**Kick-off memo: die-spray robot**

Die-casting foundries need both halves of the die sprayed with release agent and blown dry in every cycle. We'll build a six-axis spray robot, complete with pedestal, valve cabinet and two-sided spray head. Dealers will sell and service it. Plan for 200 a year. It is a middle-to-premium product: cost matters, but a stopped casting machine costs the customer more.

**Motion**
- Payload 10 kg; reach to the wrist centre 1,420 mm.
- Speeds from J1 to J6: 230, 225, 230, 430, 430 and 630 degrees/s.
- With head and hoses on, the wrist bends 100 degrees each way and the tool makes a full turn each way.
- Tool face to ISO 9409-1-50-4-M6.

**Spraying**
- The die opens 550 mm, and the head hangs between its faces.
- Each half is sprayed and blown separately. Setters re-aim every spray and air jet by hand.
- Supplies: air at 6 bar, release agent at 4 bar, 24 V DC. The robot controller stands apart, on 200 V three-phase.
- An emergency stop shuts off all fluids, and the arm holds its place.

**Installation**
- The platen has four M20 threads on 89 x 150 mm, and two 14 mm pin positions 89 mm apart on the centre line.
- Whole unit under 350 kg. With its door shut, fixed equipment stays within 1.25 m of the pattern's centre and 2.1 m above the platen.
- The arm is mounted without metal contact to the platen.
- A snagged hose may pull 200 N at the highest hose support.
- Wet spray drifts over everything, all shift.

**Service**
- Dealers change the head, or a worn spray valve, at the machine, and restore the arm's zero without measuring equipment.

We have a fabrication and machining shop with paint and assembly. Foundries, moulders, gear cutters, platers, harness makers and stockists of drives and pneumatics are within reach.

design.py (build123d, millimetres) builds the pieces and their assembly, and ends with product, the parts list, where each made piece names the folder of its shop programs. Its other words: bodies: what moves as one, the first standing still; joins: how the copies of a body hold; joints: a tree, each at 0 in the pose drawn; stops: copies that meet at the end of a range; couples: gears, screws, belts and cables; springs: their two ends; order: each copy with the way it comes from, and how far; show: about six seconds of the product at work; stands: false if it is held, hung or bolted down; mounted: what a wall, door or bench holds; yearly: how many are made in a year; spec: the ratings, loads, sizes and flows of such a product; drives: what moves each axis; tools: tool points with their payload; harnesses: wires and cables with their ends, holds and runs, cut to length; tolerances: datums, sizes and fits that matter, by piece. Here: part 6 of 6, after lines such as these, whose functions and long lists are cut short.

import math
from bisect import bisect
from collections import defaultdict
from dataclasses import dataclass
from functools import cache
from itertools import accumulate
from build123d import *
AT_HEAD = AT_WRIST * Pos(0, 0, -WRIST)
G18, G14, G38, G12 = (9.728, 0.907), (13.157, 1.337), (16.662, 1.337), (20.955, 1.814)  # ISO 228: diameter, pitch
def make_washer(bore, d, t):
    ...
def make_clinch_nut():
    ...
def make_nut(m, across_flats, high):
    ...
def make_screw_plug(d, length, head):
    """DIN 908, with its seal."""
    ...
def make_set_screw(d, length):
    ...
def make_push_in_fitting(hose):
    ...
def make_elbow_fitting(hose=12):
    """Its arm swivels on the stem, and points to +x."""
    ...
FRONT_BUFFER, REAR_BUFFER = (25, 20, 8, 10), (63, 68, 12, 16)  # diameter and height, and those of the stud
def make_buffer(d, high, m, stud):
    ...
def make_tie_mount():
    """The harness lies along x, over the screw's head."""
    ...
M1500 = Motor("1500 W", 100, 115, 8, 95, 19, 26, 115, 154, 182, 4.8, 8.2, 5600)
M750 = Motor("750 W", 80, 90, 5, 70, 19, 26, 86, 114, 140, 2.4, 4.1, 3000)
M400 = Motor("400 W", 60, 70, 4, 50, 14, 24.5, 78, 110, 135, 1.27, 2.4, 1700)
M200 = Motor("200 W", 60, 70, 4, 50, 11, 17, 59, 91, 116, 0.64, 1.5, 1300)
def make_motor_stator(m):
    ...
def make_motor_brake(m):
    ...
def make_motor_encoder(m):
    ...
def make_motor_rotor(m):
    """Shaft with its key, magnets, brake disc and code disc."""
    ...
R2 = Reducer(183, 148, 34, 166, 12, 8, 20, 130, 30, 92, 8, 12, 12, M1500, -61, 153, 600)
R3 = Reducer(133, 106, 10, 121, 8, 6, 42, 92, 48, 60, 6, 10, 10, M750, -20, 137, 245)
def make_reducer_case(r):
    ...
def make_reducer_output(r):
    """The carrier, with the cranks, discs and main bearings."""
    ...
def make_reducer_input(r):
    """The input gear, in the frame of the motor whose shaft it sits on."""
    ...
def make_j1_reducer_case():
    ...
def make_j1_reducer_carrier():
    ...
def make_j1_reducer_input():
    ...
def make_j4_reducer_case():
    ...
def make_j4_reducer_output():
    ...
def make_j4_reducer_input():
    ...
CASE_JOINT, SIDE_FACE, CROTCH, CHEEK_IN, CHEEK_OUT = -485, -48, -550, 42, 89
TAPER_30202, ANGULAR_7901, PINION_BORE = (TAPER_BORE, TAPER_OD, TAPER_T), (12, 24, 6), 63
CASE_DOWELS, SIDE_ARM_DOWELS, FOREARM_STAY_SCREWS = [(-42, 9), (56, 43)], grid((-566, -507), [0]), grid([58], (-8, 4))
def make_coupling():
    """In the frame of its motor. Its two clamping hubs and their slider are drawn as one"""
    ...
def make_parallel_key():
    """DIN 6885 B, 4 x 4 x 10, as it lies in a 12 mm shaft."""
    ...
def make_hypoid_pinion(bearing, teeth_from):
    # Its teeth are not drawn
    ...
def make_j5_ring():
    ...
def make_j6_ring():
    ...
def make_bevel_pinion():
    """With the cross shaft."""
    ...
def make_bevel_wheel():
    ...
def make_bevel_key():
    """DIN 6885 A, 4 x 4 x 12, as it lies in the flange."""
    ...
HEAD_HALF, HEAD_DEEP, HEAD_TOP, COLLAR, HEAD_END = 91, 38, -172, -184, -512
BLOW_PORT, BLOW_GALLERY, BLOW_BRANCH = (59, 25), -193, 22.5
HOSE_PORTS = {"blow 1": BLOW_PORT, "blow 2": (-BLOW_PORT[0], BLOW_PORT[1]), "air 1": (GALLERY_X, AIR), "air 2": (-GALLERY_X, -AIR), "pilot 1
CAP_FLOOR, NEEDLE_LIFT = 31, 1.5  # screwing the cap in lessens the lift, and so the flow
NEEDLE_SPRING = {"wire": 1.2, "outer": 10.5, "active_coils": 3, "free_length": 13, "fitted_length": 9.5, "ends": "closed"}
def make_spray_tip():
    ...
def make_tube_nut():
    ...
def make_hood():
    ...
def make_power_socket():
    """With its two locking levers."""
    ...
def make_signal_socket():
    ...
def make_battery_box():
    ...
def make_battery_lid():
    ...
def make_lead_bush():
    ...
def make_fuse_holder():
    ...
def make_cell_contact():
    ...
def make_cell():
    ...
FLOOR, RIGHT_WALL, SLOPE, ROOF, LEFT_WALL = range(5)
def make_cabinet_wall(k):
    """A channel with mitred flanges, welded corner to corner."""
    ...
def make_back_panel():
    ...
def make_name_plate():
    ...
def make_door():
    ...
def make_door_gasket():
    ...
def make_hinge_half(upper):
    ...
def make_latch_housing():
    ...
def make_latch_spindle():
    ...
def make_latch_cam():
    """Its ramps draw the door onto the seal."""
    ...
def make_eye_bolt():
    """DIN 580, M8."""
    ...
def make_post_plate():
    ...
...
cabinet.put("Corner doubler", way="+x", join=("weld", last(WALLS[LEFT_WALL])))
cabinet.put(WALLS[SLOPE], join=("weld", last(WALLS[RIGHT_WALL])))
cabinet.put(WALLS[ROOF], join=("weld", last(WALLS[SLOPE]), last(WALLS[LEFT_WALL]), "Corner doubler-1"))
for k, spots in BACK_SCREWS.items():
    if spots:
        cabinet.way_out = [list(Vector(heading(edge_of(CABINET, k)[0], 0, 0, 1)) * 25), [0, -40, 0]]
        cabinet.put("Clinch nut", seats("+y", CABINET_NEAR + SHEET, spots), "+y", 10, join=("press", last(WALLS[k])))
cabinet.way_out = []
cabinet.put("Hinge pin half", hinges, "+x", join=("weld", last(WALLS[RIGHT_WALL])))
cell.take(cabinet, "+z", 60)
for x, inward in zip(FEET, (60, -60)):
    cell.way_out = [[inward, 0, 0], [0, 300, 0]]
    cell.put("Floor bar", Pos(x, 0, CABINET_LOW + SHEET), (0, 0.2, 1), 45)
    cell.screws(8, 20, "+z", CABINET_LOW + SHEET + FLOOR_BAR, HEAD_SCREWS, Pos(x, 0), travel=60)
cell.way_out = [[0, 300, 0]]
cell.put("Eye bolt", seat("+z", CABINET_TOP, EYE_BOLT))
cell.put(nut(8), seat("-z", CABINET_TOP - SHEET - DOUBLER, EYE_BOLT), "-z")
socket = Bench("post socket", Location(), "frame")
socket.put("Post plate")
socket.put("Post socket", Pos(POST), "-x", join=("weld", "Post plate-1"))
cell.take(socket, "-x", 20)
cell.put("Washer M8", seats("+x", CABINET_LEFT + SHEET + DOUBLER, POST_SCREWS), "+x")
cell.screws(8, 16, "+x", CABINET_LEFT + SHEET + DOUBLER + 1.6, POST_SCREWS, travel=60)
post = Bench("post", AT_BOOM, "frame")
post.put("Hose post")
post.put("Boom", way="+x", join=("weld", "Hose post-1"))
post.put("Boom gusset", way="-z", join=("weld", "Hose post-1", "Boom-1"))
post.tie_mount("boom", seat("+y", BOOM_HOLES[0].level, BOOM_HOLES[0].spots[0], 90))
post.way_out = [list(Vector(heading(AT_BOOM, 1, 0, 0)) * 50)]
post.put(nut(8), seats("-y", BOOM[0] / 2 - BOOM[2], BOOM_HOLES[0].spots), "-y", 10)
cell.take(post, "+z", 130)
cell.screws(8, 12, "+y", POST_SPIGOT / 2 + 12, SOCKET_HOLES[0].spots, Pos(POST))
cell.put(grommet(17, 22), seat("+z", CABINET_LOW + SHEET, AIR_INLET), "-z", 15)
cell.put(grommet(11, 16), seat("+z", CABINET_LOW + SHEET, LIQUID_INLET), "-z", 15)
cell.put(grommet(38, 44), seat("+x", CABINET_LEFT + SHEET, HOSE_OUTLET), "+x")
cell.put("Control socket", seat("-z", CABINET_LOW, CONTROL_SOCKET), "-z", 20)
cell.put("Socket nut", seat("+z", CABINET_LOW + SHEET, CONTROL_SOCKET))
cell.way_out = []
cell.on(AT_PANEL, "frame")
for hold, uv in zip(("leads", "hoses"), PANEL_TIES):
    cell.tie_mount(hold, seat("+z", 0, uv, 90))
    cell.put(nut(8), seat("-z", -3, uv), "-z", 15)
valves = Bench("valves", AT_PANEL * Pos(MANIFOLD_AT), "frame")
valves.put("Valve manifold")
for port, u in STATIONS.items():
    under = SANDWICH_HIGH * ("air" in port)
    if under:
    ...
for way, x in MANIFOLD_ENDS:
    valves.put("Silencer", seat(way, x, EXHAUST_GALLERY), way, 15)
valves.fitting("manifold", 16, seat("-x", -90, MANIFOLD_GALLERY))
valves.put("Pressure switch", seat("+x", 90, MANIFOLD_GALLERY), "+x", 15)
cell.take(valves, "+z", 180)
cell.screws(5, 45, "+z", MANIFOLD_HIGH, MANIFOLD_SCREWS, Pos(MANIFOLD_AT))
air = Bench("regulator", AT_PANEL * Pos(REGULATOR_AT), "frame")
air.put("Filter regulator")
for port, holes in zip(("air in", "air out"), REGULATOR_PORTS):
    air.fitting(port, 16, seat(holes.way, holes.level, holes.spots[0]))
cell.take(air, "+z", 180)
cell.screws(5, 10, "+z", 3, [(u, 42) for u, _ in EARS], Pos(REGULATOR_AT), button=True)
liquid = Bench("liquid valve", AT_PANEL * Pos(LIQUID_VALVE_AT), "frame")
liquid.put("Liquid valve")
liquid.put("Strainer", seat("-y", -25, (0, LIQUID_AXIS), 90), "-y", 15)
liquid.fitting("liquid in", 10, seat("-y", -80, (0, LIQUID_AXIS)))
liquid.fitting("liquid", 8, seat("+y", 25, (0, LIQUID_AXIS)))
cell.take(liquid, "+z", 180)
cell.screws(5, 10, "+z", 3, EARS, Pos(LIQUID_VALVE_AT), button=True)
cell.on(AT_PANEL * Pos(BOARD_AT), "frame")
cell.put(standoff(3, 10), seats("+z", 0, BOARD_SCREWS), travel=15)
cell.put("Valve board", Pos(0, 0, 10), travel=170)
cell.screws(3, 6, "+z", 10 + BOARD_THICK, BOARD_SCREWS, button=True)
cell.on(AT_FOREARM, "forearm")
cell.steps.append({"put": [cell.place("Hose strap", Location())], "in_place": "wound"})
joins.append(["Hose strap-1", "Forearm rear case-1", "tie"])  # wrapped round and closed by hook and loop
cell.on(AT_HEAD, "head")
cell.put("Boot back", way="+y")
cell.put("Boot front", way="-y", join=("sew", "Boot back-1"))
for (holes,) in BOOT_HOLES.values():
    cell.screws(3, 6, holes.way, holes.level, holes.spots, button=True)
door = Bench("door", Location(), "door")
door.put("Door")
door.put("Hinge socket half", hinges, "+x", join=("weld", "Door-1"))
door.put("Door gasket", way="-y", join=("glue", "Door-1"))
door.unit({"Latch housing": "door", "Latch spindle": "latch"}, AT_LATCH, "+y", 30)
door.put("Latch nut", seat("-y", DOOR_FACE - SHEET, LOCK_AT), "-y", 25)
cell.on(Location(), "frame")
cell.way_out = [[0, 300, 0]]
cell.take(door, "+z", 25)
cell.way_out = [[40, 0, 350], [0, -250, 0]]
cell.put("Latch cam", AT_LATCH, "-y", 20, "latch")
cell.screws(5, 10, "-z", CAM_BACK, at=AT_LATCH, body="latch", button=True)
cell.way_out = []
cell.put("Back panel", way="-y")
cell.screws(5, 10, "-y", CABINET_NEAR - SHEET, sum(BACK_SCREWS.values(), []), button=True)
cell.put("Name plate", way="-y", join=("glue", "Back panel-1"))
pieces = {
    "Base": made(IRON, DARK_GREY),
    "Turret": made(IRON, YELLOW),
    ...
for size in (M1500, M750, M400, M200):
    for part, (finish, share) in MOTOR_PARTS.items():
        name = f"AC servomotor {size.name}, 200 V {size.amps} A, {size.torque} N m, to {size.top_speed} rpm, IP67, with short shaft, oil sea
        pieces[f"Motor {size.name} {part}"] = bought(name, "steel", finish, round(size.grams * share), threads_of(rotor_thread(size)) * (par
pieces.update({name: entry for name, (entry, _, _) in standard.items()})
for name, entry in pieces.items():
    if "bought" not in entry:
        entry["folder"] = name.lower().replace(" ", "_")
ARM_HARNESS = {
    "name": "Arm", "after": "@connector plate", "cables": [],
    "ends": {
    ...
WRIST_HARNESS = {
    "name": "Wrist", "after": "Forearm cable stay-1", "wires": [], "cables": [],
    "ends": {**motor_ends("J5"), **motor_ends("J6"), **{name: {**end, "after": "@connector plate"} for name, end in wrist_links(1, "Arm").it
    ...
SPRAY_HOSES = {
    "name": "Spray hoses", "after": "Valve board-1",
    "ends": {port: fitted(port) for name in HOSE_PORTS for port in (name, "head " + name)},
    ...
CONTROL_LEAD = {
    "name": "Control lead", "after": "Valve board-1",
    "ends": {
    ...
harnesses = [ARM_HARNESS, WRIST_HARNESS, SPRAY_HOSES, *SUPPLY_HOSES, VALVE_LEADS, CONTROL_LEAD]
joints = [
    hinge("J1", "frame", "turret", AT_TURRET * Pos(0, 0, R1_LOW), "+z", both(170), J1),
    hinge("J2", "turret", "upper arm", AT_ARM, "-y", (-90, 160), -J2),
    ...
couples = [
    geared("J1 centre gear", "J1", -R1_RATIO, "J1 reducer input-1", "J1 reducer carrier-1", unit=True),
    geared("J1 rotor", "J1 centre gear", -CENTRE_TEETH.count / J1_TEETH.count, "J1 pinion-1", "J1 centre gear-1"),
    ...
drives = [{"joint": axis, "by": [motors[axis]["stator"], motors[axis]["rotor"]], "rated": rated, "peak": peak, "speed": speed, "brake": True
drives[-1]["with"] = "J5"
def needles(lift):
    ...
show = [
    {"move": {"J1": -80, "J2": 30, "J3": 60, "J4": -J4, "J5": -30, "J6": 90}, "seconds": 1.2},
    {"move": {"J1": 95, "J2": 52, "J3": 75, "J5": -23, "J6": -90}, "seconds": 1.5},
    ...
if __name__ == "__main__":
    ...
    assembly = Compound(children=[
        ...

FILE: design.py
        *copies("Hood", make_hood()),  # Hood
        *copies("Cabinet floor", make_cabinet_wall(FLOOR)),  # Cabinet floor
        *copies("Cabinet right wall", make_cabinet_wall(RIGHT_WALL)),  # Cabinet right wall
        *copies("Cabinet slope", make_cabinet_wall(SLOPE)),  # Cabinet slope
        *copies("Cabinet roof", make_cabinet_wall(ROOF)),  # Cabinet roof
        *copies("Cabinet left wall", make_cabinet_wall(LEFT_WALL)),  # Cabinet left wall
        *copies("Back panel", make_back_panel()),  # Back panel
        *copies("Name plate", make_name_plate()),  # Name plate
        *copies("Door", make_door()),  # Door
        *copies("Post plate", make_post_plate()),  # Post plate
        *copies("Corner doubler", make_corner_doubler()),  # Corner doubler
        *copies("Post socket", make_post_socket()),  # Post socket
        *copies("Hose post", make_hose_post()),  # Hose post
        *copies("Boom", make_boom()),  # Boom
        *copies("Boom gusset", make_boom_gusset()),  # Boom gusset
        *copies("Valve panel", make_valve_panel()),  # Valve panel
        *copies("Valve manifold", make_valve_manifold()),  # Valve manifold
        *copies("Valve board", make_valve_board()),  # Valve board
        *copies("J1 reducer case", make_j1_reducer_case()),  # J1 reducer case
        *copies("J1 reducer carrier", make_j1_reducer_carrier()),  # J1 reducer carrier
        *copies("J1 reducer input", make_j1_reducer_input()),  # J1 reducer input
        *copies("J2 reducer case", make_reducer_case(R2)),  # J2 reducer case
        *copies("J2 reducer output", make_reducer_output(R2)),  # J2 reducer output
        *copies("J2 reducer input", make_reducer_input(R2)),  # J2 reducer input
        *copies("J3 reducer case", make_reducer_case(R3)),  # J3 reducer case
        *copies("J3 reducer output", make_reducer_output(R3)),  # J3 reducer output
        *copies("J3 reducer input", make_reducer_input(R3)),  # J3 reducer input
        *copies("J4 reducer case", make_j4_reducer_case()),  # J4 reducer case
        *copies("J4 reducer output", make_j4_reducer_output()),  # J4 reducer output
        *copies("J4 reducer input", make_j4_reducer_input()),  # J4 reducer input
        *copies("J5 hypoid pinion", make_hypoid_pinion(TAPER_30202, 134.3)),  # J5 hypoid pinion
        *copies("J5 hypoid ring", make_j5_ring()),  # J5 hypoid ring
        *copies("J6 hypoid pinion", make_hypoid_pinion(ANGULAR_7901, 146.4)),  # J6 hypoid pinion
        *copies("J6 hypoid ring", make_j6_ring()),  # J6 hypoid ring
        *copies("Bevel pinion", make_bevel_pinion()),  # Bevel pinion
        *copies("Bevel wheel", make_bevel_wheel()),  # Bevel wheel
        *copies("Bevel key", make_bevel_key()),  # Bevel key
        *copies("Coupling", make_coupling()),  # Coupling
        *copies("Parallel key", make_parallel_key()),  # Parallel key
        *copies("Screw plug", make_screw_plug(10, 6, 14)),  # Screw plug
        *copies("Tie mount", make_tie_mount()),  # Tie mount
        *copies("Power socket", make_power_socket()),  # Power socket
        *copies("Signal socket", make_signal_socket()),  # Signal socket
        *copies("Buffer", make_buffer(*FRONT_BUFFER)),  # Buffer
        *copies("Rear buffer", make_buffer(*REAR_BUFFER)),  # Rear buffer
        *copies("Battery box", make_battery_box()),  # Battery box
        *copies("Battery lid", make_battery_lid()),  # Battery lid
        *copies("Cell contact", make_cell_contact()),  # Cell contact
        *copies("Clinch nut", make_clinch_nut()),  # Clinch nut
        *copies("Washer M6", make_washer(6.4, 12, 1.6)),  # Washer M6
        *copies("Washer M8", make_washer(8.4, 16, 1.6)),  # Washer M8
        *copies("Large washer M16", make_washer(17, 50, 3)),  # Large washer M16
        *copies("Fuse holder", make_fuse_holder()),  # Fuse holder
        *copies("Lead bush", make_lead_bush()),  # Lead bush
        *copies("Fuse nut", make_nut(12, 14, 3)),  # Fuse nut
        *copies("Cell", make_cell()),  # Cell
        *copies("Spray tip", make_spray_tip()),  # Spray tip
        *copies("Tube nut", make_tube_nut()),  # Tube nut
        *copies("Gallery plug", make_set_screw(G18[0], 7)),  # Gallery plug
        *copies("Push-in fitting 8", make_push_in_fitting(8)),  # Push-in fitting 8
        *copies("Push-in fitting 10", make_push_in_fitting(10)),  # Push-in fitting 10
        *copies("Push-in fitting 12", make_push_in_fitting(12)),  # Push-in fitting 12
        *copies("Push-in fitting 16", make_push_in_fitting(16)),  # Push-in fitting 16
        *copies("Elbow fitting 12", make_elbow_fitting()),  # Elbow fitting 12
        *copies("Hose strap", make_hose_strap()),  # Hose strap
        *copies("Door gasket", make_door_gasket()),  # Door gasket
        *copies("Hinge pin half", make_hinge_half(False)),  # Hinge pin half
        *copies("Hinge socket half", make_hinge_half(True)),  # Hinge socket half
        *copies("Latch housing", make_latch_housing()),  # Latch housing
        *copies("Latch spindle", make_latch_spindle()),  # Latch spindle
        *copies("Latch cam", make_latch_cam()),  # Latch cam
        *copies("Latch nut", make_nut(19, 23, 3)),  # Latch nut
        *copies("Eye bolt", make_eye_bolt()),  # Eye bolt
        *copies("Control socket", make_control_socket()),  # Control socket
        *copies("Socket nut", make_nut(16, 19, 3)),  # Socket nut
        *copies("Air valve", make_air_valve()),  # Air valve
        *copies("Sandwich regulator", make_sandwich_regulator()),  # Sandwich regulator
        *copies("Silencer", make_silencer()),  # Silencer
        *copies("Filter regulator", make_filter_regulator()),  # Filter regulator
        *copies("Liquid valve", make_liquid_valve()),  # Liquid valve
        *copies("Strainer", make_strainer()),  # Strainer
        *copies("Pressure switch", make_pressure_switch()),  # Pressure switch
        *copies("Motor 1500 W stator", make_motor_stator(M1500)),  # Motor 1500 W stator
        *copies("Motor 1500 W rotor", make_motor_rotor(M1500)),  # Motor 1500 W rotor
        *copies("Motor 1500 W brake", make_motor_brake(M1500)),  # Motor 1500 W brake
        *copies("Motor 1500 W encoder", make_motor_encoder(M1500)),  # Motor 1500 W encoder
        *copies("Motor 750 W stator", make_motor_stator(M750)),  # Motor 750 W stator
        *copies("Motor 750 W rotor", make_motor_rotor(M750)),  # Motor 750 W rotor
        *copies("Motor 750 W brake", make_motor_brake(M750)),  # Motor 750 W brake
        *copies("Motor 750 W encoder", make_motor_encoder(M750)),  # Motor 750 W encoder
        *copies("Motor 400 W stator", make_motor_stator(M400)),  # Motor 400 W stator
        *copies("Motor 400 W rotor", make_motor_rotor(M400)),  # Motor 400 W rotor
        *copies("Motor 400 W brake", make_motor_brake(M400)),  # Motor 400 W brake
        *copies("Motor 400 W encoder", make_motor_encoder(M400)),  # Motor 400 W encoder
        *copies("Motor 200 W stator", make_motor_stator(M200)),  # Motor 200 W stator
        *copies("Motor 200 W rotor", make_motor_rotor(M200)),  # Motor 200 W rotor
        *copies("Motor 200 W brake", make_motor_brake(M200)),  # Motor 200 W brake
        *copies("Motor 200 W encoder", make_motor_encoder(M200)),  # Motor 200 W encoder
        *copies("Bearing 50x66 inner ring"),  # Bearing 50x66 inner ring
        *copies("Bearing 50x66 outer ring"),  # Bearing 50x66 outer ring
        *copies("Bearing 6800 inner ring"),  # Bearing 6800 inner ring
        *copies("Bearing 6800 outer ring"),  # Bearing 6800 outer ring
        *copies("Bearing 6804 inner ring"),  # Bearing 6804 inner ring
        *copies("Bearing 6804 outer ring"),  # Bearing 6804 outer ring
        *copies("Bearing 6805 inner ring"),  # Bearing 6805 inner ring
        *copies("Bearing 6805 outer ring"),  # Bearing 6805 outer ring
        *copies("Bearing 6808 inner ring"),  # Bearing 6808 inner ring
        *copies("Bearing 6808 outer ring"),  # Bearing 6808 outer ring
        *copies("Bearing 7901 inner ring"),  # Bearing 7901 inner ring
        *copies("Bearing 7901 outer ring"),  # Bearing 7901 outer ring
        *copies("Bearing 30202 inner ring"),  # Bearing 30202 inner ring
        *copies("Bearing 30202 outer ring"),  # Bearing 30202 outer ring
        *copies("Button screw M3x6"),  # Button screw M3x6
        *copies("Button screw M4x6"),  # Button screw M4x6
        *copies("Button screw M4x8"),  # Button screw M4x8
        *copies("Button screw M4x10"),  # Button screw M4x10
        *copies("Button screw M5x10"),  # Button screw M5x10
        *copies("Button screw M5x12"),  # Button screw M5x12
        *copies("Button screw M6x8"),  # Button screw M6x8
        *copies("Cap screw M3x8"),  # Cap screw M3x8
        *copies("Cap screw M4x10"),  # Cap screw M4x10
        *copies("Cap screw M4x12"),  # Cap screw M4x12
        *copies("Cap screw M4x16"),  # Cap screw M4x16
        *copies("Cap screw M4x30"),  # Cap screw M4x30
        *copies("Cap screw M4x35"),  # Cap screw M4x35
        *copies("Cap screw M4x50"),  # Cap screw M4x50
        *copies("Cap screw M4x60"),  # Cap screw M4x60
        *copies("Cap screw M5x8"),  # Cap screw M5x8
        *copies("Cap screw M5x10"),  # Cap screw M5x10
        *copies("Cap screw M5x16"),  # Cap screw M5x16
        *copies("Cap screw M5x20"),  # Cap screw M5x20
        *copies("Cap screw M5x45"),  # Cap screw M5x45
        *copies("Cap screw M5x50"),  # Cap screw M5x50
        *copies("Cap screw M6x12"),  # Cap screw M6x12
        *copies("Cap screw M6x30"),  # Cap screw M6x30
        *copies("Cap screw M6x40"),  # Cap screw M6x40
        *copies("Cap screw M6x55"),  # Cap screw M6x55
        *copies("Cap screw M6x80"),  # Cap screw M6x80
        *copies("Cap screw M8x12"),  # Cap screw M8x12
        *copies("Cap screw M8x16"),  # Cap screw M8x16
        *copies("Cap screw M8x20"),  # Cap screw M8x20
        *copies("Cap screw M8x30"),  # Cap screw M8x30
        *copies("Cap screw M8x50"),  # Cap screw M8x50
        *copies("Cap screw M10x25"),  # Cap screw M10x25
        *copies("Cap screw M10x30"),  # Cap screw M10x30
        *copies("Cap screw M10x35"),  # Cap screw M10x35
        *copies("Cap screw M12x45"),  # Cap screw M12x45
        *copies("Cap screw M16x35"),  # Cap screw M16x35
        *copies("Diamond pin 5x16"),  # Diamond pin 5x16
        *copies("Diamond pin 8x18"),  # Diamond pin 8x18
        *copies("Diamond pin 10x28"),  # Diamond pin 10x28
        *copies("Diamond pin 12x28"),  # Diamond pin 12x28
        *copies("Dowel 4x26"),  # Dowel 4x26
        *copies("Dowel 4x35"),  # Dowel 4x35
        *copies("Dowel 5x16"),  # Dowel 5x16
        *copies("Dowel 6x14"),  # Dowel 6x14
        *copies("Dowel 8x20"),  # Dowel 8x20
        *copies("Dowel 8x24"),  # Dowel 8x24
        *copies("Dowel 10x28"),  # Dowel 10x28
        *copies("Dowel 12x28"),  # Dowel 12x28
        *copies("Grommet 11"),  # Grommet 11
        *copies("Grommet 17"),  # Grommet 17
        *copies("Grommet 38"),  # Grommet 38
        *copies("Hole plug 16"),  # Hole plug 16
        *copies("Hole plug 22"),  # Hole plug 22
        *copies("Hole plug 28"),  # Hole plug 28
        *copies("Hole plug 36"),  # Hole plug 36
        *copies("Hole plug 40"),  # Hole plug 40
        *copies("Insert M3"),  # Insert M3
        *copies("Lip seal 20x26x4"),  # Lip seal 20x26x4
        *copies("Lip seal 30x40x4"),  # Lip seal 30x40x4
        *copies("Lip seal 35x47x7"),  # Lip seal 35x47x7
        *copies("Lip seal 40x52x7"),  # Lip seal 40x52x7
        *copies("Lip seal 55x63x5"),  # Lip seal 55x63x5
        *copies("Lip seal 55x68x8"),  # Lip seal 55x68x8
        *copies("Lip seal 100x120x12"),  # Lip seal 100x120x12
        *copies("Nut M8"),  # Nut M8
        *copies("Nut M16"),  # Nut M16
        *copies("O-ring 3.3x1"),  # O-ring 3.3x1
        *copies("O-ring 10.5x1.5"),  # O-ring 10.5x1.5
        *copies("O-ring 35x2"),  # O-ring 35x2
        *copies("O-ring 146x2.5"),  # O-ring 146x2.5
        *copies("Set screw M3x3"),  # Set screw M3x3
        *copies("Set screw M3x12"),  # Set screw M3x12
        *copies("Set screw M4x8"),  # Set screw M4x8
        *copies("Set screw M5x5"),  # Set screw M5x5
        *copies("Set screw M8x12"),  # Set screw M8x12
        *copies("Shim 12x18"),  # Shim 12x18
        *copies("Shim 19x24"),  # Shim 19x24
        *copies("Shim 25x35"),  # Shim 25x35
        *copies("Shim 42x52"),  # Shim 42x52
        *copies("Shim 50x55"),  # Shim 50x55
        *copies("Shim 62x66"),  # Shim 62x66
        *copies("Stainless cap screw M4x35"),  # Stainless cap screw M4x35
        *copies("Stainless cap screw M5x20"),  # Stainless cap screw M5x20
        *copies("Stainless cap screw M5x25"),  # Stainless cap screw M5x25
        *copies("Stainless cap screw M6x16"),  # Stainless cap screw M6x16
        *copies("Stainless cap screw M6x40"),  # Stainless cap screw M6x40
        *copies("Standoff M3x10"),  # Standoff M3x10
        *copies("Standoff M5x120"),  # Standoff M5x120
        *copies("Standoff M8x35"),  # Standoff M8x35
        *copies("Stop pin 16x36"),  # Stop pin 16x36
        *copies("Stop sleeve 14"),  # Stop sleeve 14
        *copies("Stud M10x30"),  # Stud M10x30
        *copies("Stud M16x100"),  # Stud M16x100
    ])

product = {
    "name": "Six-axis die-spray robot",
    "yearly": 200,
    "pieces": pieces,
    "bodies": {"frame": bodies.pop("frame"), **bodies},
    "joins": joins,
    "joints": joints,
    "couples": couples,
    "drives": drives,
    "stops": [{"joint": name, "at": lift, "between": [name.replace("needle ", "Needle-"), name.replace("needle ", piece + "-")]} for name in needles(0) for lift, piece in ((0, "Needle seat"), (NEEDLE_LIFT, "Nozzle cap"))],
    "springs": [{"copy": f"Needle spring-{k}", "from": [f"needle {k}", point(at, 0, 0, 0)], "to": ["head", point(at, 0, 0, NEEDLE_SPRING["fitted_length"])]} for k, at in enumerate(places["Needle spring"], 1)],
    "tools": [{"on": "J6 flange-1", "at": point(AT_HEAD, 0, 0, 0), "payload_kg": 10}],  # the arm's rating, of which the head takes 8.6
    "harnesses": harnesses,
    # The side arm's dowels carry the trunnion's load, so both are round, and their holes are held close.
    "tolerances": {piece: {"features": [{"at": [x, SIDE_FACE + deep, z], "size": "H7", "position": 0.02} for x, z in SIDE_ARM_DOWELS]} for piece, deep in (("Side arm", -5), ("Forearm gear case", 5))},
    "order": cell.steps,
    "show": show,
    "stands": False,
    "mounted": ["Foot plate-1"],
    "spec": {
        "grams": 315000,  # the arm's 130 kg, and an estimate for pedestal, cabinet and head
        "loads": [{"in": copy, "bar": 6} for copy in ("Valve manifold-1", "Manifold bar-1", "Nozzle body-1")],
        "flows": [
            {"of": "water", "bar": 4, "in": point(AT_HEAD, *HOSE_PORTS["liquid"], HEAD_TOP + 10), "out": point(places["Spray tip"][0], 0, 0, 15), "open": needles(NEEDLE_LIFT), "shut": needles(0), "bore": 0.6},
            {"of": "air", "bar": 3.8, "in": point(AT_HEAD, *BLOW_PORT, HEAD_TOP + 10), "out": point(places["Blow jet"][7], 0, 0, 0), "bore": 1.8},  # what the hose leaves of 6 bar, to the furthest jet
        ],
    },
}
